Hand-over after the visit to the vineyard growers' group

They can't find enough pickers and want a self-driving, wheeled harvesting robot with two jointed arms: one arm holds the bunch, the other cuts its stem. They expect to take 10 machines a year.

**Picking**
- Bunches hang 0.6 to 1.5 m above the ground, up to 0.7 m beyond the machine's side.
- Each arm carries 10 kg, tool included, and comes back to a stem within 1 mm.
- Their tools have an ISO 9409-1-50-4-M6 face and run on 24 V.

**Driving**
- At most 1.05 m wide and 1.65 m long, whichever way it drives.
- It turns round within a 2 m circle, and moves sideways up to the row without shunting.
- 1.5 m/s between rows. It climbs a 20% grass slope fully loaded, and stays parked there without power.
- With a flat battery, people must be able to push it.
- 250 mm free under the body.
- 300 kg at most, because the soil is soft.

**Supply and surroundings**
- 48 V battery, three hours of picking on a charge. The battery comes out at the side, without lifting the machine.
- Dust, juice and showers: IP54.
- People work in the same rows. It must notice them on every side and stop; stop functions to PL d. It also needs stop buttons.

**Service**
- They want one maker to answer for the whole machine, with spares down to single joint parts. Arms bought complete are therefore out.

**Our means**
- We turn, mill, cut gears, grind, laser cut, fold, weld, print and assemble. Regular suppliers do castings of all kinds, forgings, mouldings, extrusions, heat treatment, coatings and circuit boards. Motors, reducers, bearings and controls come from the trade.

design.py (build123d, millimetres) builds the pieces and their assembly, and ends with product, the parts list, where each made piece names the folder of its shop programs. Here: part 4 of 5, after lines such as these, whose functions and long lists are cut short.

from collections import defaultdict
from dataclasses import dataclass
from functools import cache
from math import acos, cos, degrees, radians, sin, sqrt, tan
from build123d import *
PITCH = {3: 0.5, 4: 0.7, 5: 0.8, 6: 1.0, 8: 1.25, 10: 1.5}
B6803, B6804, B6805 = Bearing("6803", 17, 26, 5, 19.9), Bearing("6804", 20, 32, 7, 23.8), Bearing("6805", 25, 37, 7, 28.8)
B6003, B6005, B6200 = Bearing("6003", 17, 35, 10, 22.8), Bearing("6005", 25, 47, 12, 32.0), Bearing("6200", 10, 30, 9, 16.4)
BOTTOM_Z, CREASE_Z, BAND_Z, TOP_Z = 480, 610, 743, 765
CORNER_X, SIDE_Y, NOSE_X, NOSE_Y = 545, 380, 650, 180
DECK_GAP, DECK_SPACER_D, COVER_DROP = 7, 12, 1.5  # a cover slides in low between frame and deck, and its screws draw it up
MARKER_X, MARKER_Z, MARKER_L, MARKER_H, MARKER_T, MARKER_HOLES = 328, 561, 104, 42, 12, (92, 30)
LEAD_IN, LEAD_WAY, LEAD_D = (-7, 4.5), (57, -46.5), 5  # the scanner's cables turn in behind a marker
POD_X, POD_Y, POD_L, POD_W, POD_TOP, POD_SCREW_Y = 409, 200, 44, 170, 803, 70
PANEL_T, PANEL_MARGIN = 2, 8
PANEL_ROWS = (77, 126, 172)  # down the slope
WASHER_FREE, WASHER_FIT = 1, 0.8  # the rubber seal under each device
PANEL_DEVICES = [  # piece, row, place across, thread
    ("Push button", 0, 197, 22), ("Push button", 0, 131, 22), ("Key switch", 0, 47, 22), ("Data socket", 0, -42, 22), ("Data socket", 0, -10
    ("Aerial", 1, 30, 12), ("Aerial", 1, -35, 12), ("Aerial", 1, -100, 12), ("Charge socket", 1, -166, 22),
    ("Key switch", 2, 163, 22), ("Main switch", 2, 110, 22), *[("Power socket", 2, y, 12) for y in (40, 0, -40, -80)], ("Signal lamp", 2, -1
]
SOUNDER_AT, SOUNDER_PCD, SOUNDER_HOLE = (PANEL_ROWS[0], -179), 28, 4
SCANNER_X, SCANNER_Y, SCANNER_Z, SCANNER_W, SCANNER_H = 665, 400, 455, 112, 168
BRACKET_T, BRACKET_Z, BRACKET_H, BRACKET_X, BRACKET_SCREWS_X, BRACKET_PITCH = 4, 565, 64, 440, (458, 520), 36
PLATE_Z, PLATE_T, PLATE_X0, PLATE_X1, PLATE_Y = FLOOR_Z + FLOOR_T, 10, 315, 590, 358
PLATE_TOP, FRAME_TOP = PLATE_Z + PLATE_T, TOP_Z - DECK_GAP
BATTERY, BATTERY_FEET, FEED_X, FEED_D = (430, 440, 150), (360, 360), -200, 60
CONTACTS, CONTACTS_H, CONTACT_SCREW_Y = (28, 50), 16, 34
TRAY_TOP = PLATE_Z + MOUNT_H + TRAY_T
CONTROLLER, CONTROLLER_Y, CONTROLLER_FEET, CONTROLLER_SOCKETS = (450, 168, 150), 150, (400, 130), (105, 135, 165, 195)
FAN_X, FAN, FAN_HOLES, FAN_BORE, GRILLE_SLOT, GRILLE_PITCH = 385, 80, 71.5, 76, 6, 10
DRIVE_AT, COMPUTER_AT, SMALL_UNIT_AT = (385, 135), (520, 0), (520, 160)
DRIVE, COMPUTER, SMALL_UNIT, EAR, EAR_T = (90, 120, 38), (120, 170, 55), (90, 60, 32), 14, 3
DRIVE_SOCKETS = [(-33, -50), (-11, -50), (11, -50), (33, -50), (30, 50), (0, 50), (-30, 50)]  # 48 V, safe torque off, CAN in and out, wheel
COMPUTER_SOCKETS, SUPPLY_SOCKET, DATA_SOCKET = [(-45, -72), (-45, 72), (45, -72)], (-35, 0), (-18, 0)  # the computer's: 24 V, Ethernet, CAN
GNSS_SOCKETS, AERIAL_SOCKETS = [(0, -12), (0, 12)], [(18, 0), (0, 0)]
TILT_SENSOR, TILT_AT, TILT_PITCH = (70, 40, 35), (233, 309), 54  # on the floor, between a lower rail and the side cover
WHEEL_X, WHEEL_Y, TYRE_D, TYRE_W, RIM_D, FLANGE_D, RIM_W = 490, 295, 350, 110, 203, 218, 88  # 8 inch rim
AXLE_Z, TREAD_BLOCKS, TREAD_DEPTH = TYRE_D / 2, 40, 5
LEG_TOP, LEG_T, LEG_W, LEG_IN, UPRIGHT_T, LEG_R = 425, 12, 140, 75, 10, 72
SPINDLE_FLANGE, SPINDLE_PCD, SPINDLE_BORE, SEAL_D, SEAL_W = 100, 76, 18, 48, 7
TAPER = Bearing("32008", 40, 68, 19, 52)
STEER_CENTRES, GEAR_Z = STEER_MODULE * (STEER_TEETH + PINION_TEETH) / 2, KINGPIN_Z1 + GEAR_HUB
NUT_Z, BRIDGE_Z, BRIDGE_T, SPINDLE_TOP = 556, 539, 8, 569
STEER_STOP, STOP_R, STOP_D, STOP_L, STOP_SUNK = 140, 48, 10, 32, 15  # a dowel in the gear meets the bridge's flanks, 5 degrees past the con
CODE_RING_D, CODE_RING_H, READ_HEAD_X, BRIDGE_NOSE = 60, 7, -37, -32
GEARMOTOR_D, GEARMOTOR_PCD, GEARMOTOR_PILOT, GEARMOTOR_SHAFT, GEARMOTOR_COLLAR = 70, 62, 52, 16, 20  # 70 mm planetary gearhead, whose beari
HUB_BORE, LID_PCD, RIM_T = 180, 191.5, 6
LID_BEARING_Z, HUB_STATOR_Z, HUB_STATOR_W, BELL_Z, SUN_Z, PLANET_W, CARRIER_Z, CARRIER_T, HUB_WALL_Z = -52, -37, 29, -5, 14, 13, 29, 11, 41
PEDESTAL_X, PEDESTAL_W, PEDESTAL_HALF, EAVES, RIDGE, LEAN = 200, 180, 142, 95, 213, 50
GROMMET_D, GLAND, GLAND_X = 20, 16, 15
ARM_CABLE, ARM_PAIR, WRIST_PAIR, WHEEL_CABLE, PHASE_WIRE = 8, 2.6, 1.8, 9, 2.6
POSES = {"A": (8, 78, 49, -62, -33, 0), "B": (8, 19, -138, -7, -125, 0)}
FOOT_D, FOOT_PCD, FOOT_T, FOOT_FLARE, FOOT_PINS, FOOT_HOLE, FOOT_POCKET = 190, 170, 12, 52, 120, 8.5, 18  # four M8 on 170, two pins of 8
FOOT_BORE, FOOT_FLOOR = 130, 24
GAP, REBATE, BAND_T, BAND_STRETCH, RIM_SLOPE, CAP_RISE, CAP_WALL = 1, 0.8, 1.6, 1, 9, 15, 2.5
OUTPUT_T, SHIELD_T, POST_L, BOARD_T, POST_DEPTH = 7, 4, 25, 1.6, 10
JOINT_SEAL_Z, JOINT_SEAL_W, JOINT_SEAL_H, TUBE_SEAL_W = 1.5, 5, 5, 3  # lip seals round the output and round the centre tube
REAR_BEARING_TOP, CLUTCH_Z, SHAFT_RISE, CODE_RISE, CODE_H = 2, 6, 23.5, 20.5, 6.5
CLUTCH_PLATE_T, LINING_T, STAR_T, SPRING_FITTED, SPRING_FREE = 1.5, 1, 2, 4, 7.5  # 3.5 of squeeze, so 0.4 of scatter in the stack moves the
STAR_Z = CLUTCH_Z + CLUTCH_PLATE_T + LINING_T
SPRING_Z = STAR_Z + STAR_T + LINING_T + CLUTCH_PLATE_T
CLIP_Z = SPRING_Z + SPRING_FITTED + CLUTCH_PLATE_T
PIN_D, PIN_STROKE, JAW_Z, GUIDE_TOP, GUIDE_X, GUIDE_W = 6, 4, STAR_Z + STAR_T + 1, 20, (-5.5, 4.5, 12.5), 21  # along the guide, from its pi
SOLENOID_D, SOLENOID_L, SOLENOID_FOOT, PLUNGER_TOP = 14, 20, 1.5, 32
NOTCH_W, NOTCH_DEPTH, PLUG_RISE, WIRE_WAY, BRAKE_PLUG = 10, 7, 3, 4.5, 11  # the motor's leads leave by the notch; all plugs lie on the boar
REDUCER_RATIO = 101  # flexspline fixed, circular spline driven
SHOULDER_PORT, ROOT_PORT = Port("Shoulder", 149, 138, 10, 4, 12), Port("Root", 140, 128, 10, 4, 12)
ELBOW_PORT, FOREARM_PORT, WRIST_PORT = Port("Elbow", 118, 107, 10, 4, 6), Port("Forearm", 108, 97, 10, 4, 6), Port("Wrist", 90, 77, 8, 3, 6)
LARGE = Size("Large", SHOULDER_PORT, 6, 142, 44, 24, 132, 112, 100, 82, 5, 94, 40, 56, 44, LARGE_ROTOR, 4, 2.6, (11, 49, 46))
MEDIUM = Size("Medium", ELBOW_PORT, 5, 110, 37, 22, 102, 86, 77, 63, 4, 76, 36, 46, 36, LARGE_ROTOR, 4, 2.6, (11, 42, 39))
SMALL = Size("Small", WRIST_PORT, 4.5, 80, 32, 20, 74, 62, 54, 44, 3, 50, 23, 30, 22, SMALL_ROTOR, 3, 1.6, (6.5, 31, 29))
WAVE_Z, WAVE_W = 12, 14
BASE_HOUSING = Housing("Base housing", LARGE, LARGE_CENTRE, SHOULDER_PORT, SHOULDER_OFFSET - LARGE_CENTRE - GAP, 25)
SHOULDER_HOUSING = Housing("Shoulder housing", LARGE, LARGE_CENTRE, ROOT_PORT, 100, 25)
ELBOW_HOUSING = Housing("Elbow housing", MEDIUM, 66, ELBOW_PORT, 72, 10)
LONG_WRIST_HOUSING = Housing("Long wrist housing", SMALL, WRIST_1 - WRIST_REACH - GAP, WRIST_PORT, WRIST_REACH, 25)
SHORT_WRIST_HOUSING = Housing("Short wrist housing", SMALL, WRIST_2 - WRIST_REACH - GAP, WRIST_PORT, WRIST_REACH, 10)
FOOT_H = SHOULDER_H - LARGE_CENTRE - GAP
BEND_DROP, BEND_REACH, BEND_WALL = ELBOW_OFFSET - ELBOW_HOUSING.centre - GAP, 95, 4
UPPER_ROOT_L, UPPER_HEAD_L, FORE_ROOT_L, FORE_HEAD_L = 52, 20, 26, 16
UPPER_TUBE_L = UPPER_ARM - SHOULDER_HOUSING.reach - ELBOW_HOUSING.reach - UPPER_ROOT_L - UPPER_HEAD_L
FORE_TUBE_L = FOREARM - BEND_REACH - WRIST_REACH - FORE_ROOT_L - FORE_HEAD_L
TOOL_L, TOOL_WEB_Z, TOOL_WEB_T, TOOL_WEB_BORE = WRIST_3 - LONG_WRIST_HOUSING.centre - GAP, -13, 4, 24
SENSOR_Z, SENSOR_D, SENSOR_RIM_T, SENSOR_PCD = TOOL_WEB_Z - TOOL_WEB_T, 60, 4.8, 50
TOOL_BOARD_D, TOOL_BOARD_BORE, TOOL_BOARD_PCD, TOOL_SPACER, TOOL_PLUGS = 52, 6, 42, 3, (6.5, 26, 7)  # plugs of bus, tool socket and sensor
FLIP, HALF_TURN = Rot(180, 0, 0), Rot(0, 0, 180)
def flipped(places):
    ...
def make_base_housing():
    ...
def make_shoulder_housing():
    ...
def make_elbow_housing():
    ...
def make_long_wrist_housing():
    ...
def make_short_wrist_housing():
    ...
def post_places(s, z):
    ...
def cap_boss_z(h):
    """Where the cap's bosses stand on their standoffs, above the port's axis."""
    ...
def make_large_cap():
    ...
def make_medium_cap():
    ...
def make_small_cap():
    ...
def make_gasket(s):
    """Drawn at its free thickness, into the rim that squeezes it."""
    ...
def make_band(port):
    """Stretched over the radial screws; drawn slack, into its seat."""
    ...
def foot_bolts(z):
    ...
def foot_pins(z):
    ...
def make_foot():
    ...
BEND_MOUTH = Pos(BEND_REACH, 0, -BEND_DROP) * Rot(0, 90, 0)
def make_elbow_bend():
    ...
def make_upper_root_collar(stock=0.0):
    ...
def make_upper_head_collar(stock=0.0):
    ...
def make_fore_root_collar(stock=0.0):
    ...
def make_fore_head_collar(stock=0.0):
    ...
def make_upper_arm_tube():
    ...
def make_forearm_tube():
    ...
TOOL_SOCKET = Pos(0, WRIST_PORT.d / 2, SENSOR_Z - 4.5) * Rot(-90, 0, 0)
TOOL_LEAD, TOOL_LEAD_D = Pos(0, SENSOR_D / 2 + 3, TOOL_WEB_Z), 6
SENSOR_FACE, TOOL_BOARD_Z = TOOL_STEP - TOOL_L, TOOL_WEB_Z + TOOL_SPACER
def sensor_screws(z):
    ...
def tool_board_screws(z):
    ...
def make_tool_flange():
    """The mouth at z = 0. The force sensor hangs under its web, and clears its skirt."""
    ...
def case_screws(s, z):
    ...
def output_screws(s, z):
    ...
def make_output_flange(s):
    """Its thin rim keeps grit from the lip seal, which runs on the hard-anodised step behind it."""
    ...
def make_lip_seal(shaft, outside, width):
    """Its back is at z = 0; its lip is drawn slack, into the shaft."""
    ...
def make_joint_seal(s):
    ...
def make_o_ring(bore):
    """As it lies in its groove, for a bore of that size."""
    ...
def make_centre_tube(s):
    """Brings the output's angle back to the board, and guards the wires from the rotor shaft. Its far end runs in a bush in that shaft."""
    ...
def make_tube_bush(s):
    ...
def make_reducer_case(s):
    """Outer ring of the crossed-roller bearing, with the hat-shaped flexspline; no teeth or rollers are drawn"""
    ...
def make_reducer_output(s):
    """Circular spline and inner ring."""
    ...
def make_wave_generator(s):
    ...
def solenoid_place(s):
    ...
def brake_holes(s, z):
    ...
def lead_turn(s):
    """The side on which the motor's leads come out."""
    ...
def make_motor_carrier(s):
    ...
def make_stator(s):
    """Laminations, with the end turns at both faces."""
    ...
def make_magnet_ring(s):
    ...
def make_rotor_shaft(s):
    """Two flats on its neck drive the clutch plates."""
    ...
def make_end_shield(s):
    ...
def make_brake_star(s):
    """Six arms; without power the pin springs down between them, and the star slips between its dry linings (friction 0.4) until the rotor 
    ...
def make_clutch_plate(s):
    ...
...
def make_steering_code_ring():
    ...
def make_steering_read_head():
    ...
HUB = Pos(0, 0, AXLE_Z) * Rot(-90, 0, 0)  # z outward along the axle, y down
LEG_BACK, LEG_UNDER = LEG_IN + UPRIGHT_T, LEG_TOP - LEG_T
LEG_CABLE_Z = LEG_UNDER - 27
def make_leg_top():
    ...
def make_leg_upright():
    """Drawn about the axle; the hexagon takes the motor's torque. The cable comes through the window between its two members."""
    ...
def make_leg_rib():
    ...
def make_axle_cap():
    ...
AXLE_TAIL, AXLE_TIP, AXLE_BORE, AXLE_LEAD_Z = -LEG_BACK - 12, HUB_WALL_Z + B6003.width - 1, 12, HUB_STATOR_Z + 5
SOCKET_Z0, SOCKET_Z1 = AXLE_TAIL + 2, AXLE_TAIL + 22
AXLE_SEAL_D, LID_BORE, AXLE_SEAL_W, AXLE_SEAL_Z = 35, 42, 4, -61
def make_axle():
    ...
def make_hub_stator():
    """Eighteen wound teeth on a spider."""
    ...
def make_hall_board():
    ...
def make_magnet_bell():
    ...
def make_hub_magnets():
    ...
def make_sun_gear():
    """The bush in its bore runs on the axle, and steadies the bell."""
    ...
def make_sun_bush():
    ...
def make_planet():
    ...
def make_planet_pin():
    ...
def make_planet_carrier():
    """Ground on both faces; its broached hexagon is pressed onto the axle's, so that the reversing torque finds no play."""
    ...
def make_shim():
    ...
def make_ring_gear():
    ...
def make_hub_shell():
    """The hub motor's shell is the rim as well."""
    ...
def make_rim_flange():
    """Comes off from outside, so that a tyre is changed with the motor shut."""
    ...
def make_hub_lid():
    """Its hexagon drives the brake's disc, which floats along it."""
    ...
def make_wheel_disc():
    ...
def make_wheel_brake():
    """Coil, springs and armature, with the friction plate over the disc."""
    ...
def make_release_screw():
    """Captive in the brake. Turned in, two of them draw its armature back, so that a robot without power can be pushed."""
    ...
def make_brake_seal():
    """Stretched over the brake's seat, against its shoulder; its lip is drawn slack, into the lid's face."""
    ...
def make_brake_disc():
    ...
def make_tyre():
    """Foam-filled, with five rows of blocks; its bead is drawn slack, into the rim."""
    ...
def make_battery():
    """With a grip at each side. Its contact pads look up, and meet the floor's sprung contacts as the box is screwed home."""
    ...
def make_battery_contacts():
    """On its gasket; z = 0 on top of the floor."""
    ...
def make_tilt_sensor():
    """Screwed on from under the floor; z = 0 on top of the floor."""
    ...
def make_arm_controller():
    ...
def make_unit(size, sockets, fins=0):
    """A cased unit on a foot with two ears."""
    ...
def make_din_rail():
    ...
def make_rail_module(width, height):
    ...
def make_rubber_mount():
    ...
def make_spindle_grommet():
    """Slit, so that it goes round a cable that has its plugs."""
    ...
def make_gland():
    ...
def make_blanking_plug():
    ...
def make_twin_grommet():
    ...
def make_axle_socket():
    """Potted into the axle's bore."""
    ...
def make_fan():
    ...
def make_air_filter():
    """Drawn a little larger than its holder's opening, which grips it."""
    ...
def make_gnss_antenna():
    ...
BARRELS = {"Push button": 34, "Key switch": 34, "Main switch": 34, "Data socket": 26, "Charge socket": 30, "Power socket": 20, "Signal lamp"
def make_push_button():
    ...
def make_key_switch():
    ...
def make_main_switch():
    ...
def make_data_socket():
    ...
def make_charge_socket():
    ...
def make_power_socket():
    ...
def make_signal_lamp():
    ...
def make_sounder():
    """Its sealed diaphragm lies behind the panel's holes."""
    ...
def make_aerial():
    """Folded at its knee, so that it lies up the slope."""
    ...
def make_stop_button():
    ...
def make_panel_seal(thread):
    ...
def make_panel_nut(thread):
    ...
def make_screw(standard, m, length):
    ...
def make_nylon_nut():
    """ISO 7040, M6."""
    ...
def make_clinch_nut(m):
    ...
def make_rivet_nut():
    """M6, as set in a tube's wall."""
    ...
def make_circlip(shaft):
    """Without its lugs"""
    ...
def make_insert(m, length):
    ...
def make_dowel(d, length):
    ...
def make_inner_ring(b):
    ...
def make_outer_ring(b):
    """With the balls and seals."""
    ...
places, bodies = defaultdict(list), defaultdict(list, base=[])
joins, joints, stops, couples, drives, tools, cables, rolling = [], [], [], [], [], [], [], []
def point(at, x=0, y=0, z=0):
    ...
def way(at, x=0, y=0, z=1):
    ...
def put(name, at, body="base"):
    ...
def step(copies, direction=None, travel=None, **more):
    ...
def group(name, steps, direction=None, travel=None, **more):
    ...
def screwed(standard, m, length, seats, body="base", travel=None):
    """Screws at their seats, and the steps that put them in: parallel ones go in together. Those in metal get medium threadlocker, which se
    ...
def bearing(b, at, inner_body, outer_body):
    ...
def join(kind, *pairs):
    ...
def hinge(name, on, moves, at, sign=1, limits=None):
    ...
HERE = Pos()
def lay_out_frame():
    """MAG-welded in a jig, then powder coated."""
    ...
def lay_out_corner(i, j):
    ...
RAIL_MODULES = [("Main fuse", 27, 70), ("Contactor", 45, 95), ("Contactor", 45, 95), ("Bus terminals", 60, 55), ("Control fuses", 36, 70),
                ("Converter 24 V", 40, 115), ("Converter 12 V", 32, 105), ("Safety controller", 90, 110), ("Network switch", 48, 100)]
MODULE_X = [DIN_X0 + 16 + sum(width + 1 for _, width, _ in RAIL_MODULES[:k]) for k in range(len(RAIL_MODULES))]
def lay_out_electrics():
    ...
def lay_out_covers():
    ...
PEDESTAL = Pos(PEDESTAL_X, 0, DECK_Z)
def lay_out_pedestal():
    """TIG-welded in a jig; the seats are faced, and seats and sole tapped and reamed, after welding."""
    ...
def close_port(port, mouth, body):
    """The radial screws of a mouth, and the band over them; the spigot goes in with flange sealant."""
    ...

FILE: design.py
def lay_out_joint(name, h, at, output_at, held, driven, rating):
    """One joint module. at: the housing's frame, on the body held; output_at: the same axis, on the body driven."""
    s, rotor, back, front = h.size, f"{name} rotor", way(at), way(at, z=-1)
    size, shared, brake_at = s.name, s.rotor.name, at * solenoid_place(s)
    on_neck = lambda piece, z: put(piece, at * Pos(0, 0, s.end + z), rotor)
    case, carrier, stator, shield, reducer = (put(piece, at, held) for piece in (h.name, f"{size} motor carrier", f"{size} stator", f"{size} end shield", f"{size} reducer case"))
    shaft, magnets, wave = (put(f"{size} {piece}", at, rotor) for piece in ("rotor shaft", "magnet ring", "wave generator"))
    output, flange, tube = (put(f"{size} {piece}", output_at, driven) for piece in ("reducer output", "output flange", "centre tube"))
    seal = put(f"{size} joint seal", at * Pos(0, 0, JOINT_SEAL_Z), held)
    tube_seal, bush = put(f"{shared} tube seal", at * Pos(0, 0, WAVE_Z + TUBE_SEAL_W) * FLIP, rotor), on_neck(f"{shared} tube bush", SHAFT_RISE)
    rings = [bearing(s.bearing, at * Pos(0, 0, z), rotor, held) for z in (s.back + 2, s.rear_z)]
    guide, solenoid, pin = put("Brake pin guide", brake_at, held), put("Brake solenoid", brake_at, held), put("Brake pin", brake_at, f"{name} brake")
    star = put(f"{size} brake star", brake_at * Pos(-s.pin_r, 0, STAR_Z), f"{name} star")
    plates = [on_neck(f"{shared} clutch plate", z) for z in (CLUTCH_Z, SPRING_Z - CLUTCH_PLATE_T, SPRING_Z + SPRING_FITTED)]
    linings = [on_neck(f"{shared} brake lining", z) for z in (STAR_Z - LINING_T, STAR_Z + STAR_T)]
    spring, clip, motor_code = on_neck(f"{size} brake spring", SPRING_Z), on_neck(f"Circlip {s.shaft_end}", CLIP_Z), on_neck(f"{shared} motor encoder ring", CODE_RISE)
    output_code = put(f"{shared} output encoder ring", output_at * Pos(0, 0, s.board_z - 4), driven)
    posts = [put(f"Standoff M3x{POST_L}", at * seat, held) for seat in post_places(s, s.end + SHIELD_T)]
    board = put(f"{size} servo board", at * board_place(s), held)
    upper_posts = [put(f"Standoff M3x{h.post}", at * seat, held) for seat in post_places(s, s.board_z + BOARD_T)]
    gasket, lid = put(f"{size} gasket", at * h.rim_plane, held), put(f"{size} cap", at * Pos(0, 0, h.centre), held)
    join("glue", (stator, carrier), (magnets, shaft), (motor_code, shaft), (output_code, tube), (tube, flange), (gasket, lid))
    join("press", *((inner, shaft) for inner, _ in rings), (rings[0][1], carrier), (rings[1][1], shield), (wave, shaft), (seal, case), (tube_seal, shaft), (bush, shaft))
    hinge(rotor, held, rotor, at * Pos(0, 0, s.floor))
    hinge(f"{name} star", rotor, f"{name} star", at * Pos(0, 0, s.end + STAR_Z))
    joints[-1]["holds_by"] = [linings[1], star]  # a slipping clutch
    joints.append({"name": f"{name} brake", "type": "slide", "on": held, "moves": f"{name} brake", "at": point(brake_at, z=GUIDE_TOP), "axis": front, "range": [0, PIN_STROKE], "holds_by": [solenoid, pin]})  # its coil holds it in, its spring out
    couples.append({"follows": rotor, "drive": name, "ratio": REDUCER_RATIO * rating["sense"], "between": [wave, output], "unit": True})
    drives.append({"joint": name, "by": [stator, magnets], "rated": rating["rated"], "peak": rating["peak"], "speed": rating["speed"], "brake": True})
    motor = [step(carrier), step(stator, back, 50),
             *group(f"{name} rotor", [step(shaft), step(tube_seal, front, 5), step(bush, back, 12), step(magnets, back, 75), step(rings[0], front, 55), step(rings[1], back, 32)], back, 100),
             step(shield, back, 32), step(posts, back, 12), *(step(piece, back, 20) for piece in (plates[0], linings[0], star, linings[1], plates[1], spring, plates[2])), step(clip, in_place="opened"),
             step(guide, back, 20), step([solenoid, pin], back, 12), *screwed("ISO4762", 3, 30, [at * seat for seat in brake_holes(s, GUIDE_TOP + SOLENOID_FOOT)], held), step(motor_code, back, 6)]
    return [
        step(case), *group(f"{name} motor", motor, front, 150), step([reducer, output, wave], front, 60),
        *screwed("ISO4762", s.screw, 5 * s.screw + 15, [at * seat for seat in flipped(case_screws(s, s.back - s.case_l))], held), step(seal, front, 8),
        *group(f"{name} output", [step(flange), step(tube, back, 12)], front, 135),
        *screwed("ISO4762", s.screw, 16, [output_at * seat for seat in flipped(output_screws(s, 0))], driven),
        step(output_code, back, 6), step(board, back, 40), step(upper_posts, back, 12),
        *group(f"{name} cap", [step(lid), step(gasket, front, 5)], back, 50),
        *screwed("ISO7380", 3, 8, [at * seat for seat in post_places(s, h.centre + cap_boss_z(h) + 3)], held),
    ]


def lay_out_tool_end(at, body):
    back, front = way(at), way(at, z=-1)
    flange, sensor, socket = put("Tool flange", at, body), put("Force sensor", at, body), put("Tool socket", at * TOOL_SOCKET, body)
    seal = put("Sensor seal", at * Pos(0, 0, SENSOR_FACE + SENSOR_RIM_T / 2), body)
    tools.append({"on": sensor, "at": point(at, z=-TOOL_L), "payload_kg": 10})
    return [step(flange), step(socket, way(at * TOOL_SOCKET), 10), *group(f"{body} sensor", [step(sensor), step(seal, in_place="opened")], front, 20),
            *screwed("ISO10642", 4, 10, [at * seat for seat in sensor_screws(TOOL_WEB_Z)], body, 25),
            step([put("Board spacer", at * seat, body) for seat in tool_board_screws(TOOL_WEB_Z)], back, 15), step(put("Tool board", at * Pos(0, 0, TOOL_BOARD_Z), body), back, 15),
            *screwed("ISO7380", 3, 8, [at * seat for seat in tool_board_screws(TOOL_BOARD_Z + BOARD_T)], body, 18)]


def arm_tube(name, start, length, body, pieces, root_l, head_l):
    """A tube with its two collars, TIG-welded; start is the mouth that takes its root."""
    root, tube = put(pieces[0], start, body), put(pieces[1], start * Pos(0, 0, root_l), body)
    head = put(pieces[2], start * Pos(0, 0, root_l + length + head_l) * FLIP, body)
    join("weld", (root, tube), (head, tube))
    return group(name, [step(tube), step(root, way(start, z=-1), 12), step(head, way(start), 12)], way(start), 20)


ARM_JOINTS = ("base", "shoulder", "elbow", "wrist 1", "wrist 2", "wrist 3")


def posed(arm, *angles):
    return {f"{arm} {joint}": angle for joint, angle in zip(ARM_JOINTS, angles)}


def lay_out_arm(arm, seat):
    q = POSES[arm]
    links = ["base", *(f"{link} {arm}" for link in ("shoulder", "upper arm", "forearm", "wrist 1", "wrist 2", "flange"))]
    names = [f"{arm} {joint}" for joint in ARM_JOINTS]
    housings = [BASE_HOUSING, SHOULDER_HOUSING, ELBOW_HOUSING, LONG_WRIST_HOUSING, SHORT_WRIST_HOUSING, LONG_WRIST_HOUSING]
    ratings = {LARGE: dict(rated=275, peak=330, speed=120), MEDIUM: dict(rated=140, peak=150, speed=180), SMALL: dict(rated=41, peak=54, speed=180)}
    facing, apart = Rot(0, 180, 0), Pos(0, 0, GAP)
    docked = lambda mouth, h: mouth * facing * h.mouth.inverse()  # the housing whose port meets that mouth

    foot_mouth = seat * Pos(0, 0, FOOT_H)
    outputs, modules = [foot_mouth * apart], [foot_mouth * apart * Rot(0, 0, q[0] + 90)]
    outputs.append(modules[0] * BASE_HOUSING.mouth * apart)
    modules.append(outputs[1] * Rot(0, 0, q[1] + 180))
    upper_start = modules[1] * SHOULDER_HOUSING.mouth
    upper_end = upper_start * Pos(0, 0, UPPER_ROOT_L + UPPER_TUBE_L + UPPER_HEAD_L)
    modules.append(docked(upper_end * HALF_TURN, ELBOW_HOUSING))
    outputs.append(modules[2] * Rot(0, 0, q[2] + 180))
    bend = outputs[2] * Pos(0, 0, -GAP)
    fore_start = bend * BEND_MOUTH
    mouth = fore_start * Pos(0, 0, FORE_ROOT_L + FORE_TUBE_L + FORE_HEAD_L)
    for k, turn in ((3, 90 - q[3]), (4, 90 - q[4]), (5, -q[5])):
        modules.append(docked(mouth, housings[k]))
        outputs.append(modules[k] * Rot(0, 0, turn + (90 if k < 5 else 0)))
        mouth = outputs[k] * Pos(0, 0, -GAP) * facing
    flange_at = outputs[5] * Pos(0, 0, -GAP)

    built = []
    for k, h in enumerate(housings):
        housing_moves = k < 2
        held, driven = (links[k + 1], links[k]) if housing_moves else (links[k], links[k + 1])
        limits = [-160 - q[k], 160 - q[k]] if k == 2 else [-360 - q[k], 360 - q[k]]
        sign = 1 if k < 3 else -1
        hinge(names[k], links[k], links[k + 1], modules[k] * Pos(0, 0, h.size.back - h.size.case_l / 2), sign, limits)
        built.append(lay_out_joint(names[k], h, modules[k], outputs[k], held, driven, {**ratings[h.size], "sense": -sign if housing_moves else sign}))

    def dock(k):
        port_at = modules[k] * housings[k].mouth
        return group(names[k], built[k], way(port_at, z=-1), 20) + close_port(housings[k].port, port_at, links[k])

    pins = [put("Dowel 8x20", seat * at * Pos(0, 0, -10)) for at in foot_pins(0)]
    join("press", *((pin, f"Arm seat-{'AB'.index(arm) + 1}") for pin in pins))
    foot, socket = put("Foot", seat), put("Arm socket", seat * Pos(0, 0, FOOT_FLOOR))
    join("glue", (socket, foot))
    steps = [
        step(pins, way(seat), 15), step(foot, way(seat), 20), step(socket, way(seat), 100), *screwed("ISO4762", 8, 30, [seat * at for at in foot_bolts(FOOT_T)]),
        *group(names[0], built[0], way(seat), 20), *close_port(SHOULDER_PORT, foot_mouth, "base"),
        *group(names[1], built[1], way(modules[1]), 20), *close_port(SHOULDER_PORT, modules[0] * BASE_HOUSING.mouth, links[1]),
        *arm_tube(links[2], upper_start, UPPER_TUBE_L, links[2], ("Upper root collar", "Upper arm tube", "Upper head collar"), UPPER_ROOT_L, UPPER_HEAD_L), *close_port(ROOT_PORT, upper_start, links[2]),
        *dock(2), step(put("Elbow bend", bend, links[3]), way(bend, z=-1), 20), *close_port(ELBOW_PORT, bend, links[3]),
        *arm_tube(links[3], fore_start, FORE_TUBE_L, links[3], ("Fore root collar", "Forearm tube", "Fore head collar"), FORE_ROOT_L, FORE_HEAD_L), *close_port(FOREARM_PORT, fore_start, links[3]),
        *dock(3), *dock(4), *dock(5),
        *group(links[6], lay_out_tool_end(flange_at, links[6]), way(flange_at, z=-1), 20), *close_port(WRIST_PORT, flange_at, links[6]),
    ]
    wire_arm(seat, housings, modules, links, bend, flange_at)
    return steps


# ---------------------------------------------------------------- cables
HARNESS_Z = 685  # its lowest layer
LOOP_X, LOOP_RISE = 560, 90  # a wheel cable's free loop, which takes the steering's twist
PHASES = ("yellow plastic", "green plastic", "blue plastic")


def cable(d, *corners, finish="black rubber"):
    """A cable along corners (body, place), bent round each on a little over three diameters."""
    spots, through = [Vector(point(at)) for _, at in corners], []
    ways = [(b - a).normalized() for a, b in zip(spots, spots[1:])]
    backs = [0, *(3.3 * d * tan(radians(a.get_angle(b) / 2)) for a, b in zip(ways, ways[1:])), 0]
    for k, direction in enumerate(ways):
        ends = [(corners[k][0], spots[k] + direction * backs[k]), (corners[k + 1][0], spots[k + 1] - direction * backs[k + 1])]
        for body, spot in ends:
            if not through or (spot - Vector(through[-1][1])).length > 0.5:
                through.append([body, [round(v, 2) for v in spot], [round(v, 4) for v in direction]])
    cables.append({"d": d, "finish": finish, "through": through})


def along(body, at, *spots):
    return [(body, at * Pos(spot)) for spot in spots]


def wires(d, *corners, finishes=("red plastic", "black plastic", "green plastic")):
    """Three side by side, along the y of each corner."""
    for k, finish in enumerate(finishes, -1):
        row, side = [], corners[0][1].y_axis.direction
        for body, at in corners:
            side = at.y_axis.direction * (1 if at.y_axis.direction.dot(side) >= 0 else -1)
            row.append((body, Pos(side * k * d) * at))
        cable(d, *row, finish=finish)


def wire_arm(seat, housings, modules, links, bend, flange_at):
    held = [links[k + 1] if k < 2 else links[k] for k in range(6)]
    level, tool_level = [h.size.board_z + BOARD_T + PLUG_RISE for h in housings], TOOL_BOARD_Z + BOARD_T + PLUG_RISE

    def centre(k):  # from its plug into the centre tube
        return along(held[k], modules[k], (-housings[k].size.plugs[0], 0, level[k]), (0, 0, level[k]))

    def edge(k):  # from its plug round the board's edge, past the motor, to the port's axis
        s = housings[k].size
        return along(held[k], modules[k], (s.plugs[1], 0, level[k]), (s.wire_r, 0, level[k]), (s.wire_r, 0, housings[k].centre))

    side, last = 1 if seat.position.X < PEDESTAL_X else -1, CONTROLLER_SOCKETS[-1] - PEDESTAL_X
    rise = along("base", Pos(PEDESTAL_X, 0, 0), (last, side * CONTROLLER_Y, TRAY_TOP + CONTROLLER[2]), (last, side * CONTROLLER_Y, HARNESS_Z + 15), (-GLAND_X * side, 0, HARNESS_Z + 15), (-GLAND_X * side, 0, seat.position.Z - 65))
    cable(ARM_CABLE, *rise, *along("base", seat, (0, 0, 0)))
    wires(ARM_PAIR, *along("base", seat, (0, 0, FOOT_FLOOR + 2)), *centre(0)[::-1])
    wires(ARM_PAIR, *edge(0), *centre(1)[::-1])
    wires(ARM_PAIR, *edge(1), *edge(2)[::-1])
    wires(WRIST_PAIR, *centre(2), *along(links[3], bend, (0, 0, -BEND_DROP), (BEND_REACH, 0, -BEND_DROP)), *edge(3)[::-1])
    wires(WRIST_PAIR, *centre(3), *edge(4)[::-1])
    wires(WRIST_PAIR, *centre(4), *edge(5)[::-1])
    wires(WRIST_PAIR, *centre(5), *along(links[6], flange_at, (0, 0, tool_level), (TOOL_PLUGS[0], 0, tool_level)))
    socket_z, lead_y = TOOL_SOCKET.position.Z, TOOL_LEAD.position.Y - 1.7  # inside the output flange's spigot
    cable(1.6, *along(links[6], flange_at, (0, TOOL_PLUGS[1], tool_level), (0, lead_y, tool_level), (0, lead_y, socket_z), (0, WRIST_PORT.d / 2 - 6, socket_z)))
    cable(1.6, *along(links[6], flange_at, (0, 0, SENSOR_Z), (0, 0, tool_level), (-TOOL_PLUGS[2], 0, tool_level)))
    for k, h in enumerate(housings):
        s, turns = h.size, h.size.end - NOTCH_DEPTH + 2
        wires(s.lead_d, *along(held[k], modules[k] * lead_turn(s), (s.stator_d / 2 - 2, 0, turns), (s.wire_r, 0, turns), (s.wire_r, 0, level[k]), (s.plugs[2], 0, level[k])), finishes=PHASES)
        cable(1.6, *along(held[k], modules[k] * brake_lead(s), (SOLENOID_D / 2, 0, level[k] - s.end), (BRAKE_PLUG, 0, level[k] - s.end)), finish="blue plastic")


def module_top(k, y=0, x=0):
    _, width, height = RAIL_MODULES[k]
    return (MODULE_X[k] + width / 2 + x, y, TRAY_TOP + height)


def battery_pole(y):
    return (FEED_X, y, PLATE_Z + CONTACTS_H)

def wire_base():
    fuse, first, second, bus, control, volts_24, volts_12, safety, switch = range(len(RAIL_MODULES))
    lanes = [(y, z) for z in range(HARNESS_Z, HARNESS_Z + 40, 9) for y in range(-54, 55, 9)]

    def hop(d, a, b, z, **more):
        cable(d, *along("base", HERE, a, (*a[:2], z), (*b[:2], z), b), **more)

    def feed(d, tail, k, y=0, x=0, **more):
        """From a unit's own corners along a lane of the harness to module k on the rail, or to the battery."""
        lane_y, lane_z = lanes.pop(0)
        end, toward = battery_pole(0) if k is None else module_top(k, y, x), 1 if tail[-1][1].position.X > 0 else -1
        cable(d, *tail, *along("base", HERE, (toward * 305, lane_y, lane_z), (*end[:2], lane_z), end), **more)

    def above(end, x, y, z, rise=45):
        return along("base", end, (x, y, z), (x, y, z + rise))

    def drive_socket(i, j, k):
        return (i * (DRIVE_AT[0] + DRIVE_SOCKETS[k][0]), j * (DRIVE_AT[1] + DRIVE_SOCKETS[k][1]), PLATE_TOP + DRIVE[2])

    hop(8, battery_pole(12), module_top(fuse, 22), HARNESS_Z - 50, finish="red rubber")
    hop(8, battery_pole(-12), module_top(bus, -22, -20), HARNESS_Z - 12)
    for a, b in ((fuse, first), (first, second), (second, bus)):
        hop(8, module_top(a, -22), module_top(b, 22, -20 * (b == bus)), HARNESS_Z - 45, finish="red rubber")
    hop(8, module_top(fuse, 0), module_top(control, -10, -10), HARNESS_Z - 22, finish="red rubber")
    hop(8, module_top(bus, 0, -20), module_top(control, 10, -10), HARNESS_Z - 65)
    for a, b, y in ((control, volts_24, 22), (control, volts_12, -22), (volts_24, safety, 12), (volts_24, switch, -22)):
        hop(4, module_top(a, y), module_top(b, y), HARNESS_Z - 55 + 3 * b, finish="red rubber")
    hop(4, module_top(safety, -8, 38), module_top(switch, -8, -18), HARNESS_Z - 40, finish="green rubber")
    hop(4, (*TILT_AT, PLATE_Z + TILT_SENSOR[2]), module_top(safety, 24, 38), HARNESS_Z - 50, finish="yellow rubber")
    for k in (first, second):
        hop(3, module_top(k, 8), module_top(safety, 24, -30 + 8 * k), HARNESS_Z - 12 + 2 * k, finish="yellow rubber")
    for side in (-1, 1):
        power, data, stop = ((x, side * CONTROLLER_Y, TRAY_TOP + CONTROLLER[2]) for x in CONTROLLER_SOCKETS[:3])
        hop(6, module_top(control, 20 * side, 10), power, HARNESS_Z + 8, finish="red rubber")
        hop(4, module_top(safety, 16 * side, 30), stop, HARNESS_Z - 1, finish="yellow rubber")
        hop(4, module_top(switch, 12 * side), data, HARNESS_Z + 4, finish="green rubber")
    drive_top, small_top, computer_top = (PLATE_TOP + size[2] for size in (DRIVE, SMALL_UNIT, COMPUTER))
    for i, j in CORNERS:
        name, fixed = f"{'front' if i > 0 else 'rear'} {'left' if j > 0 else 'right'}", station(i, j)
        power, torque_off, _, _, wheel, steering, encoder = (drive_socket(i, j, k) for k in range(len(DRIVE_SOCKETS)))
        at, leg = Pos(i * WHEEL_X, j * WHEEL_Y, 0) * Rot(0, 0, 0 if j > 0 else 180), f"{name} leg"
        feed(8, above(HERE, *power, 110), bus, 8 * j, 10 * i, finish="red rubber")
        feed(4, above(HERE, *torque_off, 100), safety, 6 * j, 12 * i, finish="yellow rubber")
        down = along(leg, at, (0, 0, LEG_TOP + 20), (0, 0, LEG_CABLE_Z), (0, -LEG_BACK - 22, LEG_CABLE_Z), (0, -LEG_BACK - 42, AXLE_Z + 70), (0, -LEG_BACK - 42, AXLE_Z), (0, SOCKET_Z0, AXLE_Z))
        loop = above(HERE, *wheel, LOOP_RISE) + along("base", HERE, (i * LOOP_X, wheel[1], drive_top + LOOP_RISE))
        cable(WHEEL_CABLE, *loop, *along("base", fixed, (0, 0, drive_top + LOOP_RISE), (0, 0, SPINDLE_TOP + 2)), *down, finish="light grey plastic")
        for (u, v), finish in zip(CORNERS[::-1], (*PHASES, "black plastic")):  # three phases, and the Hall board's lead
            x, y, z = u * PHASE_WIRE / 2, v * PHASE_WIRE / 2, AXLE_LEAD_Z + v * PHASE_WIRE / 2
            tail = [(x, -44, z)] if finish in PHASES else [(x, -22, z), (x, -38, HUB_STATOR_Z - 1), (x, -48, HUB_STATOR_Z - 1)]
            cable(PHASE_WIRE, *along(leg, at * HUB, (x, y, SOCKET_Z1), (x, y, z), *tail), finish=finish)
        cable(3, *along(leg, at * HUB, (0, -40, -LEG_IN), (0, -40, -LEG_BACK - 16), (6, -70, -LEG_BACK - 38)))
        cable(6, *above(HERE, *steering, 110), *along("base", HERE, (i * (WHEEL_X - STEER_CENTRES), j * (WHEEL_Y - 60), drive_top + 110), (i * (WHEEL_X - STEER_CENTRES), j * (WHEEL_Y - 30), drive_top + 110)), finish="orange rubber")
        cable(3, *above(HERE, *encoder, 55), *along("base", fixed, (READ_HEAD_X, -i * j * GEARMOTOR_D / 2, drive_top + 55), (READ_HEAD_X, 0, drive_top + 55), (READ_HEAD_X, 0, BRIDGE_Z + BRIDGE_T + 11)))
    chain, can = [(1, -1), (1, 1), (-1, 1), (-1, -1)], dict(finish="purple rubber")
    hop(4, (COMPUTER_AT[0] + COMPUTER_SOCKETS[2][0], COMPUTER_SOCKETS[2][1], computer_top), drive_socket(*chain[0], 3), computer_top + 45, **can)
    for (a, b), k in zip(zip(chain, chain[1:]), (2, 3, 2)):
        hop(4, drive_socket(*a, k), drive_socket(*b, k), drive_top + 40 if k == 2 else HARNESS_Z - 8, **can)
    for end in ENDS:
        computer, supply = end * Pos(COMPUTER_AT), end * Pos(SUPPLY_SOCKET)
        feed(4, above(end * Pos(DATA_SOCKET), SMALL_UNIT_AT[0], -SMALL_UNIT_AT[1], small_top, 75), switch, 20, 12 if end is ENDS[0] else -12, finish="green rubber")
        feed(4, above(computer, *COMPUTER_SOCKETS[0], computer_top, 30), volts_24, -8, 12 if end is ENDS[0] else -12, finish="red rubber")
        feed(4, above(computer, *COMPUTER_SOCKETS[1], computer_top, 30), switch, 4, 12 if end is ENDS[0] else -12, finish="green rubber")
        feed(3, above(end, FAN_X - 36, 24, PLATE_TOP + 25, 80), volts_24, 0, 20 if end is ENDS[0] else -20, finish="red rubber")
        feed(3, above(supply, SMALL_UNIT_AT[0], -SMALL_UNIT_AT[1], small_top, 60), volts_12, 12, 10 if end is ENDS[0] else -10, finish="red rubber")
        feed(6 if end is ENDS[0] else 4, above(supply, *SMALL_UNIT_AT, small_top, 60), bus if end is ENDS[0] else safety, -4, 24)
        turn_x, turn_y = LEAD_IN[0] - MARKER_X, -SIDE_Y - LEAD_IN[1]
        for z, module in ((-3, safety), (3, switch)):
            back = (SCANNER * Pos(-SCANNER_W / 2, 25 + 2 * z, SCANNER_H - 14)).position
            outside = [tuple(back), (back.X + 18, back.Y + 18, back.Z + 4), (-CORNER_X - 10, -SIDE_Y - 14, CREASE_Z + 18 + z), (-BRACKET_X - 20, -SIDE_Y - 22, CREASE_Z - 24 + z), (-MARKER_X - 80, turn_y, MARKER_Z + z)]
            inside = [(turn_x, turn_y, MARKER_Z + z), (turn_x + LEAD_WAY[0], turn_y - LEAD_WAY[1], MARKER_Z + z), (-270, -200, HARNESS_Z - 10 + z)]
            feed(LEAD_D, along("base", end, *outside, *inside), module, -24 + z, 16 if end is ENDS[0] else -16, finish="#9fb0c4 plastic")
    navigator, router = (end * Pos(SMALL_UNIT_AT[0], -SMALL_UNIT_AT[1]) for end in ENDS)
    aerial_sockets = iter([*((router, *spot) for spot in AERIAL_SOCKETS), (HALF_TURN * Pos(SMALL_UNIT_AT), *AERIAL_SOCKETS[0])])  # the third aerial is the radio stop's
    for side in (-1, 1):
        feed(4, along("base", stop_place(side), (0, 0, WASHER_FIT - BARRELS["Stop button"]), (0, 0, -55)) + along("base", HERE, (-430, side * 205, CREASE_Z - 10)), safety, 20 * side, -8, finish="yellow rubber")
        antenna = (POD_X, -side * POD_Y)
        cable(3, *along("base", HERE, (*antenna, POD_TOP - 12), (*antenna, HARNESS_Z + 25)), *above(navigator, *GNSS_SOCKETS[side < 0], small_top, 70)[::-1])
    targets = {"Push button": safety, "Key switch": safety, "Main switch": None, "Signal lamp": safety, "Data socket": switch, "Charge socket": control, "Power socket": volts_12}
    for k, (name, row, across, _) in enumerate(PANEL_DEVICES):
        tail = along("base", on_panel(PANEL_ROWS[row], across, PANEL_T + WASHER_FIT), (0, 0, -BARRELS[name]), (0, 0, -BARRELS[name] - 22))
        if name == "Aerial":
            cable(3, *tail, *above(*next(aerial_sockets), small_top, 50)[::-1])
        else:
            feed(7 if name == "Charge socket" else 3, tail, targets[name], -26 + 3 * k, 4)
    feed(3, along("base", on_panel(*SOUNDER_AT), (0, 0, -BARRELS["Sounder"]), (0, 0, -BARRELS["Sounder"] - 22)), safety, 26, 4)
    for side in (-1, 1):  # the far end's stop buttons
        tail = along("base", HALF_TURN * stop_place(side), (0, 0, WASHER_FIT - BARRELS["Stop button"]), (0, 0, -55))
        feed(4, tail + along("base", HALF_TURN, (-430, side * 205, CREASE_Z - 10)), safety, -13 + 3 * side, -36, finish="yellow rubber")


def lay_out():
    order = lay_out_frame() + lay_out_pedestal() + lay_out_electrics()
    for i, j in CORNERS:
        order += lay_out_corner(i, j)
    order += lay_out_covers()
    for arm, end in zip(POSES, ENDS):
        order += lay_out_arm(arm, PEDESTAL * end * SEAT)
    wire_base()
    return order


def copies(name, piece):
    return [at * piece for at in places[name]]


def made(folder, material, finish, **more):
    return {"folder": folder, "material": material, "finish": finish, **more}


def bought(name, finish, grams, material="steel", threads=()):
    return {"bought": name, "finish": finish, "material": material, "grams": grams, **({"threads": list(threads)} if threads else {})}


def foam(name, grams):
    return bought(f"closed-cell EPDM {name}", "black foam", grams, "foam")


def thread(at, d, depth, pitch=None, male=False):
    return {"male": male, "d": d, "pitch": pitch or PITCH[d], "from": list(at.position), "to": list((at * Pos(0, 0, -depth)).position)}


def tapped(seats, d, depth):
    return [thread(at, d, depth) for at in seats]


ALUMINIUM, SHEET, CASTING, STEEL, SHAFT_STEEL = "aluminium 6061-T6", "aluminium 5052-H32", "aluminium A356", "mild steel S235", "steel C45"  # the foundry delivers the castings solution treated and aged, T6
TEMPERED_STEEL, CASE_STEEL, SPRING_STRIP = "alloy steel 42CrMo4", "case-hardening steel 16MnCr5", "stainless spring steel 301"  # 42CrMo4 as sold, at 30 HRC
BLACK, GREY, BLUE, RED, ORANGE, BRIGHT = "#1d1e21 paint", "#94989d paint", "#a9d0ee paint", "#a83c1e paint", "#f5821f paint", "aluminium"

if __name__ == "__main__":
    order = lay_out()
    assembly = Compound(children=[
        *copies("Axle plate", make_axle_plate()),  # Axle plate
        *copies("Floor", make_floor()),  # Floor
        *copies("Lower rail", make_lower_rail()),  # Lower rail
        *copies("Post", make_post()),  # Post
        *copies("Brace", make_brace()),  # Brace
        *copies("Top rail", make_top_rail()),  # Top rail
        *copies("End beam", make_end_beam()),  # End beam
        *copies("Middle beam", make_middle_beam()),  # Middle beam
        *copies("Beam sleeve", make_beam_sleeve()),  # Beam sleeve
        *copies("Belly box", make_belly_box()),  # Belly box
        *copies("Belly rail", make_belly_rail()),  # Belly rail
        *copies("Belly ledge", make_belly_ledge()),  # Belly ledge
        *copies("Tray", make_tray()),  # Tray
        *copies("Side cover", make_side_cover()),  # Side cover
        *copies("Side door", make_side_door()),  # Side door
        *copies("Panel end cover", make_panel_end_cover()),  # Panel end cover
        *copies("Far end cover", make_far_end_cover()),  # Far end cover
        *copies("Pedestal hatch", make_pedestal_hatch()),  # Pedestal hatch
        *copies("Panel", make_panel()),  # Panel
        *copies("Deck", make_deck()),  # Deck
        *copies("Deck spacer", make_spacer(6.4, DECK_SPACER_D, DECK_GAP)),  # Deck spacer
        *copies("Handle", make_handle()),  # Handle
        *copies("Side marker", make_side_marker()),  # Side marker
        *copies("Antenna pod", make_antenna_pod()),  # Antenna pod
        *copies("Scanner hood", make_scanner_hood()),  # Scanner hood
        *copies("Scanner bracket", make_scanner_bracket()),  # Scanner bracket
        *copies("Scanner", make_scanner()),  # Scanner
        *copies("Pedestal sole", make_pedestal_sole()),  # Pedestal sole
        *copies("Pedestal gable", make_pedestal_gable()),  # Pedestal gable
        *copies("Pedestal wall", make_pedestal_wall()),  # Pedestal wall
        *copies("Pedestal ridge", make_pedestal_ridge()),  # Pedestal ridge
        *copies("Arm seat", make_arm_seat()),  # Arm seat
        *copies("Kingpin housing", make_kingpin_housing()),  # Kingpin housing
        *copies("Spindle", make_spindle()),  # Spindle
        *copies("Spindle key", make_spindle_key()),  # Spindle key
        *copies("Taper bearing cone", make_taper_cone()),  # Taper bearing cone
        *copies("Taper bearing cup", make_taper_cup()),  # Taper bearing cup
        *copies("Lip seal", make_lip_seal(SEAL_D, TAPER.outside, SEAL_W)),  # Lip seal
        *copies("Steering gear", make_steering_gear()),  # Steering gear
        *copies("Steering pinion", make_steering_pinion()),  # Steering pinion
        *copies("Spindle nut", make_locknut(30)),  # Spindle nut
        *copies("Axle nut", make_locknut(25)),  # Axle nut
        *copies("Steering bridge", make_steering_bridge()),  # Steering bridge
        *copies("Bridge spacer", make_bridge_spacer()),  # Bridge spacer
        *copies("Steering gearmotor", make_steering_gearmotor()),  # Steering gearmotor
        *copies("Gearmotor shaft", make_gearmotor_shaft()),  # Gearmotor shaft
        *copies("Pinion washer", make_pinion_washer()),  # Pinion washer
        *copies("Steering code ring", make_steering_code_ring()),  # Steering code ring
        *copies("Steering read head", make_steering_read_head()),  # Steering read head
        *copies("Leg top", make_leg_top()),  # Leg top
        *copies("Leg upright", make_leg_upright()),  # Leg upright
        *copies("Leg rib", make_leg_rib()),  # Leg rib
        *copies("Axle cap", make_axle_cap()),  # Axle cap
        *copies("Axle", make_axle()),  # Axle
        *copies("Hub stator", make_hub_stator()),  # Hub stator
        *copies("Hub magnets", make_hub_magnets()),  # Hub magnets
        *copies("Hall board", make_hall_board()),  # Hall board
        *copies("Magnet bell", make_magnet_bell()),  # Magnet bell
        *copies("Sun gear", make_sun_gear()),  # Sun gear
        *copies("Sun bush", make_sun_bush()),  # Sun bush
        *copies("Shim", make_shim()),  # Shim
        *copies("Planet", make_planet()),  # Planet
        *copies("Planet pin", make_planet_pin()),  # Planet pin
        *copies("Planet carrier", make_planet_carrier()),  # Planet carrier
        *copies("Ring gear", make_ring_gear()),  # Ring gear
        *copies("Hub shell", make_hub_shell()),  # Hub shell
        *copies("Rim flange", make_rim_flange()),  # Rim flange
        *copies("Hub lid", make_hub_lid()),  # Hub lid
        *copies("Wheel disc", make_wheel_disc()),  # Wheel disc
        *copies("Wheel brake", make_wheel_brake()),  # Wheel brake
        *copies("Brake disc", make_brake_disc()),  # Brake disc
        *copies("Brake release screw", make_release_screw()),  # Brake release screw
        *copies("Tyre", make_tyre()),  # Tyre
        *copies("Battery", make_battery()),  # Battery
        *copies("Battery contacts", make_battery_contacts()),  # Battery contacts
        *copies("Tilt sensor", make_tilt_sensor()),  # Tilt sensor
        *copies("Arm controller", make_arm_controller()),  # Arm controller
        *copies("Servo drive", make_unit(DRIVE, DRIVE_SOCKETS, 6)),  # Servo drive
        *copies("Computer", make_unit(COMPUTER, COMPUTER_SOCKETS, 9)),  # Computer
        *copies("Inertial unit", make_unit(SMALL_UNIT, [SUPPLY_SOCKET, DATA_SOCKET, *GNSS_SOCKETS])),  # Inertial unit
        *copies("Brake resistor", make_unit(SMALL_UNIT, [SUPPLY_SOCKET])),  # Brake resistor
        *copies("Router", make_unit(SMALL_UNIT, [SUPPLY_SOCKET, DATA_SOCKET, *AERIAL_SOCKETS])),  # Router
        *copies("Radio stop receiver", make_unit(SMALL_UNIT, [SUPPLY_SOCKET, AERIAL_SOCKETS[0]])),  # Radio stop receiver
        *copies("Mounting rail", make_din_rail()),  # Mounting rail
        *copies("Main fuse", make_rail_module(*RAIL_MODULES[0][1:])),  # Main fuse
        *copies("Contactor", make_rail_module(*RAIL_MODULES[1][1:])),  # Contactor
        *copies("Bus terminals", make_rail_module(*RAIL_MODULES[3][1:])),  # Bus terminals
        *copies("Control fuses", make_rail_module(*RAIL_MODULES[4][1:])),  # Control fuses
        *copies("Converter 24 V", make_rail_module(*RAIL_MODULES[5][1:])),  # Converter 24 V
        *copies("Converter 12 V", make_rail_module(*RAIL_MODULES[6][1:])),  # Converter 12 V
        *copies("Safety controller", make_rail_module(*RAIL_MODULES[7][1:])),  # Safety controller
        *copies("Network switch", make_rail_module(*RAIL_MODULES[8][1:])),  # Network switch
        *copies("Rubber mount", make_rubber_mount()),  # Rubber mount
        *copies("Cable gland", make_gland()),  # Cable gland
        *copies("Spindle grommet", make_spindle_grommet()),  # Spindle grommet
        *copies("Blanking plug", make_blanking_plug()),  # Blanking plug
        *copies("Twin grommet", make_twin_grommet()),  # Twin grommet
        *copies("Axle socket", make_axle_socket()),  # Axle socket
        *copies("Fan", make_fan()),  # Fan
        *copies("Filter holder", make_filter_holder()),  # Filter holder
        *copies("Air filter", make_air_filter()),  # Air filter
        *copies("GNSS antenna", make_gnss_antenna()),  # GNSS antenna
        *copies("Push button", make_push_button()),  # Push button
        *copies("Key switch", make_key_switch()),  # Key switch
        *copies("Main switch", make_main_switch()),  # Main switch
        *copies("Data socket", make_data_socket()),  # Data socket
        *copies("Charge socket", make_charge_socket()),  # Charge socket
        *copies("Power socket", make_power_socket()),  # Power socket
        *copies("Signal lamp", make_signal_lamp()),  # Signal lamp
        *copies("Sounder", make_sounder()),  # Sounder
        *copies("Aerial", make_aerial()),  # Aerial
        *copies("Stop button", make_stop_button()),  # Stop button
        *copies("Panel seal M22", make_panel_seal(22)),  # Panel seal M22
        *copies("Panel seal M12", make_panel_seal(12)),  # Panel seal M12
        *copies("Panel nut M22", make_panel_nut(22)),  # Panel nut M22
        *copies("Panel nut M12", make_panel_nut(12)),  # Panel nut M12
        *copies("Foot", make_foot()),  # Foot
        *copies("Base housing", make_base_housing()),  # Base housing
        *copies("Shoulder housing", make_shoulder_housing()),  # Shoulder housing
        *copies("Elbow housing", make_elbow_housing()),  # Elbow housing
        *copies("Long wrist housing", make_long_wrist_housing()),  # Long wrist housing
        *copies("Short wrist housing", make_short_wrist_housing()),  # Short wrist housing
        *copies("Elbow bend", make_elbow_bend()),  # Elbow bend
        *copies("Upper root collar", make_upper_root_collar()),  # Upper root collar
        *copies("Upper arm tube", make_upper_arm_tube()),  # Upper arm tube
        *copies("Upper head collar", make_upper_head_collar()),  # Upper head collar
        *copies("Fore root collar", make_fore_root_collar()),  # Fore root collar
        *copies("Forearm tube", make_forearm_tube()),  # Forearm tube
        *copies("Fore head collar", make_fore_head_collar()),  # Fore head collar
        *copies("Tool flange", make_tool_flange()),  # Tool flange
        *copies("Shoulder band", make_band(SHOULDER_PORT)),  # Shoulder band
        *copies("Root band", make_band(ROOT_PORT)),  # Root band
        *copies("Elbow band", make_band(ELBOW_PORT)),  # Elbow band
        *copies("Forearm band", make_band(FOREARM_PORT)),  # Forearm band
        *copies("Wrist band", make_band(WRIST_PORT)),  # Wrist band
        *copies("Force sensor", make_force_sensor()),  # Force sensor
        *copies("Sensor seal", make_o_ring(WRIST_PORT.spigot)),  # Sensor seal
        *copies("Tool board", make_tool_board()),  # Tool board
        *copies("Board spacer", make_spacer(3.2, 6, TOOL_SPACER)),  # Board spacer
        *copies("Tool socket", make_tool_socket()),  # Tool socket
        *copies("Arm socket", make_arm_socket()),  # Arm socket
        *copies("Large cap", make_large_cap()),  # Large cap
        *copies("Large gasket", make_gasket(LARGE)),  # Large gasket
        *copies("Large output flange", make_output_flange(LARGE)),  # Large output flange
        *copies("Large centre tube", make_centre_tube(LARGE)),  # Large centre tube
        *copies("Large motor carrier", make_motor_carrier(LARGE)),  # Large motor carrier
        *copies("Large rotor shaft", make_rotor_shaft(LARGE)),  # Large rotor shaft
        *copies("Large end shield", make_end_shield(LARGE)),  # Large end shield
        *copies("Large servo board", make_servo_board(LARGE)),  # Large servo board
        *copies("Large reducer case", make_reducer_case(LARGE)),  # Large reducer case
        *copies("Large reducer output", make_reducer_output(LARGE)),  # Large reducer output
        *copies("Large wave generator", make_wave_generator(LARGE)),  # Large wave generator
        *copies("Large stator", make_stator(LARGE)),  # Large stator
        *copies("Large magnet ring", make_magnet_ring(LARGE)),  # Large magnet ring
        *copies("Large joint seal", make_joint_seal(LARGE)),  # Large joint seal
        *copies("Large brake spring", make_brake_spring(LARGE)),  # Large brake spring
        *copies("Large brake star", make_brake_star(LARGE)),  # Large brake star
        *copies("Large clutch plate", make_clutch_plate(LARGE)),  # Large clutch plate
        *copies("Large brake lining", make_brake_lining(LARGE)),  # Large brake lining
        *copies("Large tube seal", make_lip_seal(LARGE.tube_d, LARGE.rotor.seal_d, TUBE_SEAL_W)),  # Large tube seal
        *copies("Large tube bush", make_tube_bush(LARGE)),  # Large tube bush
        *copies("Large motor encoder ring", make_motor_encoder_ring(LARGE)),  # Large motor encoder ring
        *copies("Large output encoder ring", make_output_encoder_ring(LARGE)),  # Large output encoder ring
        *copies("Medium cap", make_medium_cap()),  # Medium cap
        *copies("Medium gasket", make_gasket(MEDIUM)),  # Medium gasket
        *copies("Medium output flange", make_output_flange(MEDIUM)),  # Medium output flange
        *copies("Medium centre tube", make_centre_tube(MEDIUM)),  # Medium centre tube
        *copies("Medium motor carrier", make_motor_carrier(MEDIUM)),  # Medium motor carrier
        *copies("Medium rotor shaft", make_rotor_shaft(MEDIUM)),  # Medium rotor shaft
        *copies("Medium end shield", make_end_shield(MEDIUM)),  # Medium end shield
        *copies("Medium servo board", make_servo_board(MEDIUM)),  # Medium servo board
        *copies("Medium reducer case", make_reducer_case(MEDIUM)),  # Medium reducer case
        *copies("Medium reducer output", make_reducer_output(MEDIUM)),  # Medium reducer output
        *copies("Medium wave generator", make_wave_generator(MEDIUM)),  # Medium wave generator
        *copies("Medium stator", make_stator(MEDIUM)),  # Medium stator
        *copies("Medium magnet ring", make_magnet_ring(MEDIUM)),  # Medium magnet ring
        *copies("Medium joint seal", make_joint_seal(MEDIUM)),  # Medium joint seal
        *copies("Medium brake spring", make_brake_spring(MEDIUM)),  # Medium brake spring
        *copies("Medium brake star", make_brake_star(MEDIUM)),  # Medium brake star
        *copies("Small cap", make_small_cap()),  # Small cap
        *copies("Small gasket", make_gasket(SMALL)),  # Small gasket
        *copies("Small output flange", make_output_flange(SMALL)),  # Small output flange
        *copies("Small centre tube", make_centre_tube(SMALL)),  # Small centre tube
        *copies("Small motor carrier", make_motor_carrier(SMALL)),  # Small motor carrier
        *copies("Small rotor shaft", make_rotor_shaft(SMALL)),  # Small rotor shaft
        *copies("Small end shield", make_end_shield(SMALL)),  # Small end shield
        *copies("Small servo board", make_servo_board(SMALL)),  # Small servo board
        *copies("Small reducer case", make_reducer_case(SMALL)),  # Small reducer case
        *copies("Small reducer output", make_reducer_output(SMALL)),  # Small reducer output
        *copies("Small wave generator", make_wave_generator(SMALL)),  # Small wave generator
        *copies("Small stator", make_stator(SMALL)),  # Small stator
        *copies("Small magnet ring", make_magnet_ring(SMALL)),  # Small magnet ring
        *copies("Small joint seal", make_joint_seal(SMALL)),  # Small joint seal
        *copies("Small brake spring", make_brake_spring(SMALL)),  # Small brake spring
        *copies("Small brake star", make_brake_star(SMALL)),  # Small brake star
        *copies("Small clutch plate", make_clutch_plate(SMALL)),  # Small clutch plate
        *copies("Small brake lining", make_brake_lining(SMALL)),  # Small brake lining
        *copies("Small tube seal", make_lip_seal(SMALL.tube_d, SMALL.rotor.seal_d, TUBE_SEAL_W)),  # Small tube seal
        *copies("Small tube bush", make_tube_bush(SMALL)),  # Small tube bush
        *copies("Small motor encoder ring", make_motor_encoder_ring(SMALL)),  # Small motor encoder ring
        *copies("Small output encoder ring", make_output_encoder_ring(SMALL)),  # Small output encoder ring
        *copies("Brake solenoid", make_brake_solenoid()),  # Brake solenoid
        *copies("Brake pin", make_brake_pin()),  # Brake pin
        *copies("Brake pin guide", make_pin_guide()),  # Brake pin guide
        *copies("Standoff M3x25", make_standoff(25, POST_DEPTH, POST_DEPTH)),  # Standoff M3x25
        *copies("Standoff M3x10", make_standoff(10, 6, 7)),  # Standoff M3x10
        *copies("Insert M4x6", make_insert(4, 6)),  # Insert M4x6
        *copies("Dowel 8x20", make_dowel(8, 20)),  # Dowel 8x20
        *copies("Dowel 10x32", make_dowel(STOP_D, STOP_L)),  # Dowel 10x32
        *copies("Dowel 5x14", make_dowel(5, 14)),  # Dowel 5x14
        *copies("Lock nut M6", make_nylon_nut()),  # Lock nut M6
        *copies("Clinch nut M4", make_clinch_nut(4)),  # Clinch nut M4
        *copies("Clinch nut M5", make_clinch_nut(5)),  # Clinch nut M5
        *copies("Rivet nut M6", make_rivet_nut()),  # Rivet nut M6
        *copies("Circlip 16", make_circlip(16)),  # Circlip 16
        *copies("Circlip 24", make_circlip(24)),  # Circlip 24
        *copies("Circlip 25", make_circlip(25)),  # Circlip 25
        *copies("Hub seal", make_o_ring(HUB_BORE)),  # Hub seal

        *copies("Axle seal", make_lip_seal(AXLE_SEAL_D, LID_BORE, AXLE_SEAL_W)),  # Axle seal
        *copies("Brake seal", make_brake_seal()),  # Brake seal
        *copies("Left seam seal", make_left_seam_seal()),  # Left seam seal
        *copies("Right seam seal", make_right_seam_seal()),  # Right seam seal
        *copies("Nose seal", make_nose_seal()),  # Nose seal
        *copies("Floor seal", make_floor_seal()),  # Floor seal
        *copies("Deck seal", make_deck_seal()),  # Deck seal
        *copies("Bearing 6005 inner ring", make_inner_ring(B6005)),  # Bearing 6005 inner ring
        *copies("Bearing 6005 outer ring", make_outer_ring(B6005)),  # Bearing 6005 outer ring
        *copies("Bearing 6804 inner ring", make_inner_ring(B6804)),  # Bearing 6804 inner ring
        *copies("Bearing 6804 outer ring", make_outer_ring(B6804)),  # Bearing 6804 outer ring
        *copies("Bearing 6003 inner ring", make_inner_ring(B6003)),  # Bearing 6003 inner ring
        *copies("Bearing 6003 outer ring", make_outer_ring(B6003)),  # Bearing 6003 outer ring
        *copies("Bearing 6200 inner ring", make_inner_ring(B6200)),  # Bearing 6200 inner ring
        *copies("Bearing 6200 outer ring", make_outer_ring(B6200)),  # Bearing 6200 outer ring
        *copies("Bearing 6805 inner ring", make_inner_ring(B6805)),  # Bearing 6805 inner ring
        *copies("Bearing 6805 outer ring", make_outer_ring(B6805)),  # Bearing 6805 outer ring
        *copies("Bearing 6803 inner ring", make_inner_ring(B6803)),  # Bearing 6803 inner ring
        *copies("Bearing 6803 outer ring", make_outer_ring(B6803)),  # Bearing 6803 outer ring
        *copies("Button screw M3x6", make_screw("ISO7380", 3, 6)),  # Button screw M3x6
        *copies("Button screw M3x8", make_screw("ISO7380", 3, 8)),  # Button screw M3x8
        *copies("Button screw M4x10", make_screw("ISO7380", 4, 10)),  # Button screw M4x10
        *copies("Button screw M4x16", make_screw("ISO7380", 4, 16)),  # Button screw M4x16
        *copies("Button screw M4x30", make_screw("ISO7380", 4, 30)),  # Button screw M4x30
        *copies("Button screw M4x6", make_screw("ISO7380", 4, 6)),  # Button screw M4x6
        *copies("Button screw M4x8", make_screw("ISO7380", 4, 8)),  # Button screw M4x8
        *copies("Button screw M5x10", make_screw("ISO7380", 5, 10)),  # Button screw M5x10
        *copies("Button screw M5x12", make_screw("ISO7380", 5, 12)),  # Button screw M5x12
        *copies("Button screw M5x8", make_screw("ISO7380", 5, 8)),  # Button screw M5x8
        *copies("Button screw M6x10", make_screw("ISO7380", 6, 10)),  # Button screw M6x10
        *copies("Button screw M6x16", make_screw("ISO7380", 6, 16)),  # Button screw M6x16
        *copies("Button screw M6x20", make_screw("ISO7380", 6, 20)),  # Button screw M6x20
        *copies("Button screw M8x12", make_screw("ISO7380", 8, 12)),  # Button screw M8x12
        *copies("Cap screw M10x65", make_screw("ISO4762", 10, 65)),  # Cap screw M10x65
        *copies("Cap screw M3x16", make_screw("ISO4762", 3, 16)),  # Cap screw M3x16
        *copies("Cap screw M3x30", make_screw("ISO4762", 3, 30)),  # Cap screw M3x30
        *copies("Cap screw M4x12", make_screw("ISO4762", 4, 12)),  # Cap screw M4x12
        *copies("Cap screw M4x16", make_screw("ISO4762", 4, 16)),  # Cap screw M4x16
        *copies("Cap screw M4x30", make_screw("ISO4762", 4, 30)),  # Cap screw M4x30
        *copies("Cap screw M4x35", make_screw("ISO4762", 4, 35)),  # Cap screw M4x35
        *copies("Cap screw M5x12", make_screw("ISO4762", 5, 12)),  # Cap screw M5x12
        *copies("Cap screw M5x16", make_screw("ISO4762", 5, 16)),  # Cap screw M5x16
        *copies("Cap screw M5x40", make_screw("ISO4762", 5, 40)),  # Cap screw M5x40
        *copies("Cap screw M6x20", make_screw("ISO4762", 6, 20)),  # Cap screw M6x20
        *copies("Cap screw M6x35", make_screw("ISO4762", 6, 35)),  # Cap screw M6x35
        *copies("Cap screw M6x60", make_screw("ISO4762", 6, 60)),  # Cap screw M6x60
        *copies("Cap screw M8x20", make_screw("ISO4762", 8, 20)),  # Cap screw M8x20
        *copies("Cap screw M8x25", make_screw("ISO4762", 8, 25)),  # Cap screw M8x25
        *copies("Cap screw M8x30", make_screw("ISO4762", 8, 30)),  # Cap screw M8x30
        *copies("Countersunk screw M3x12", make_screw("ISO10642", 3, 12)),  # Countersunk screw M3x12
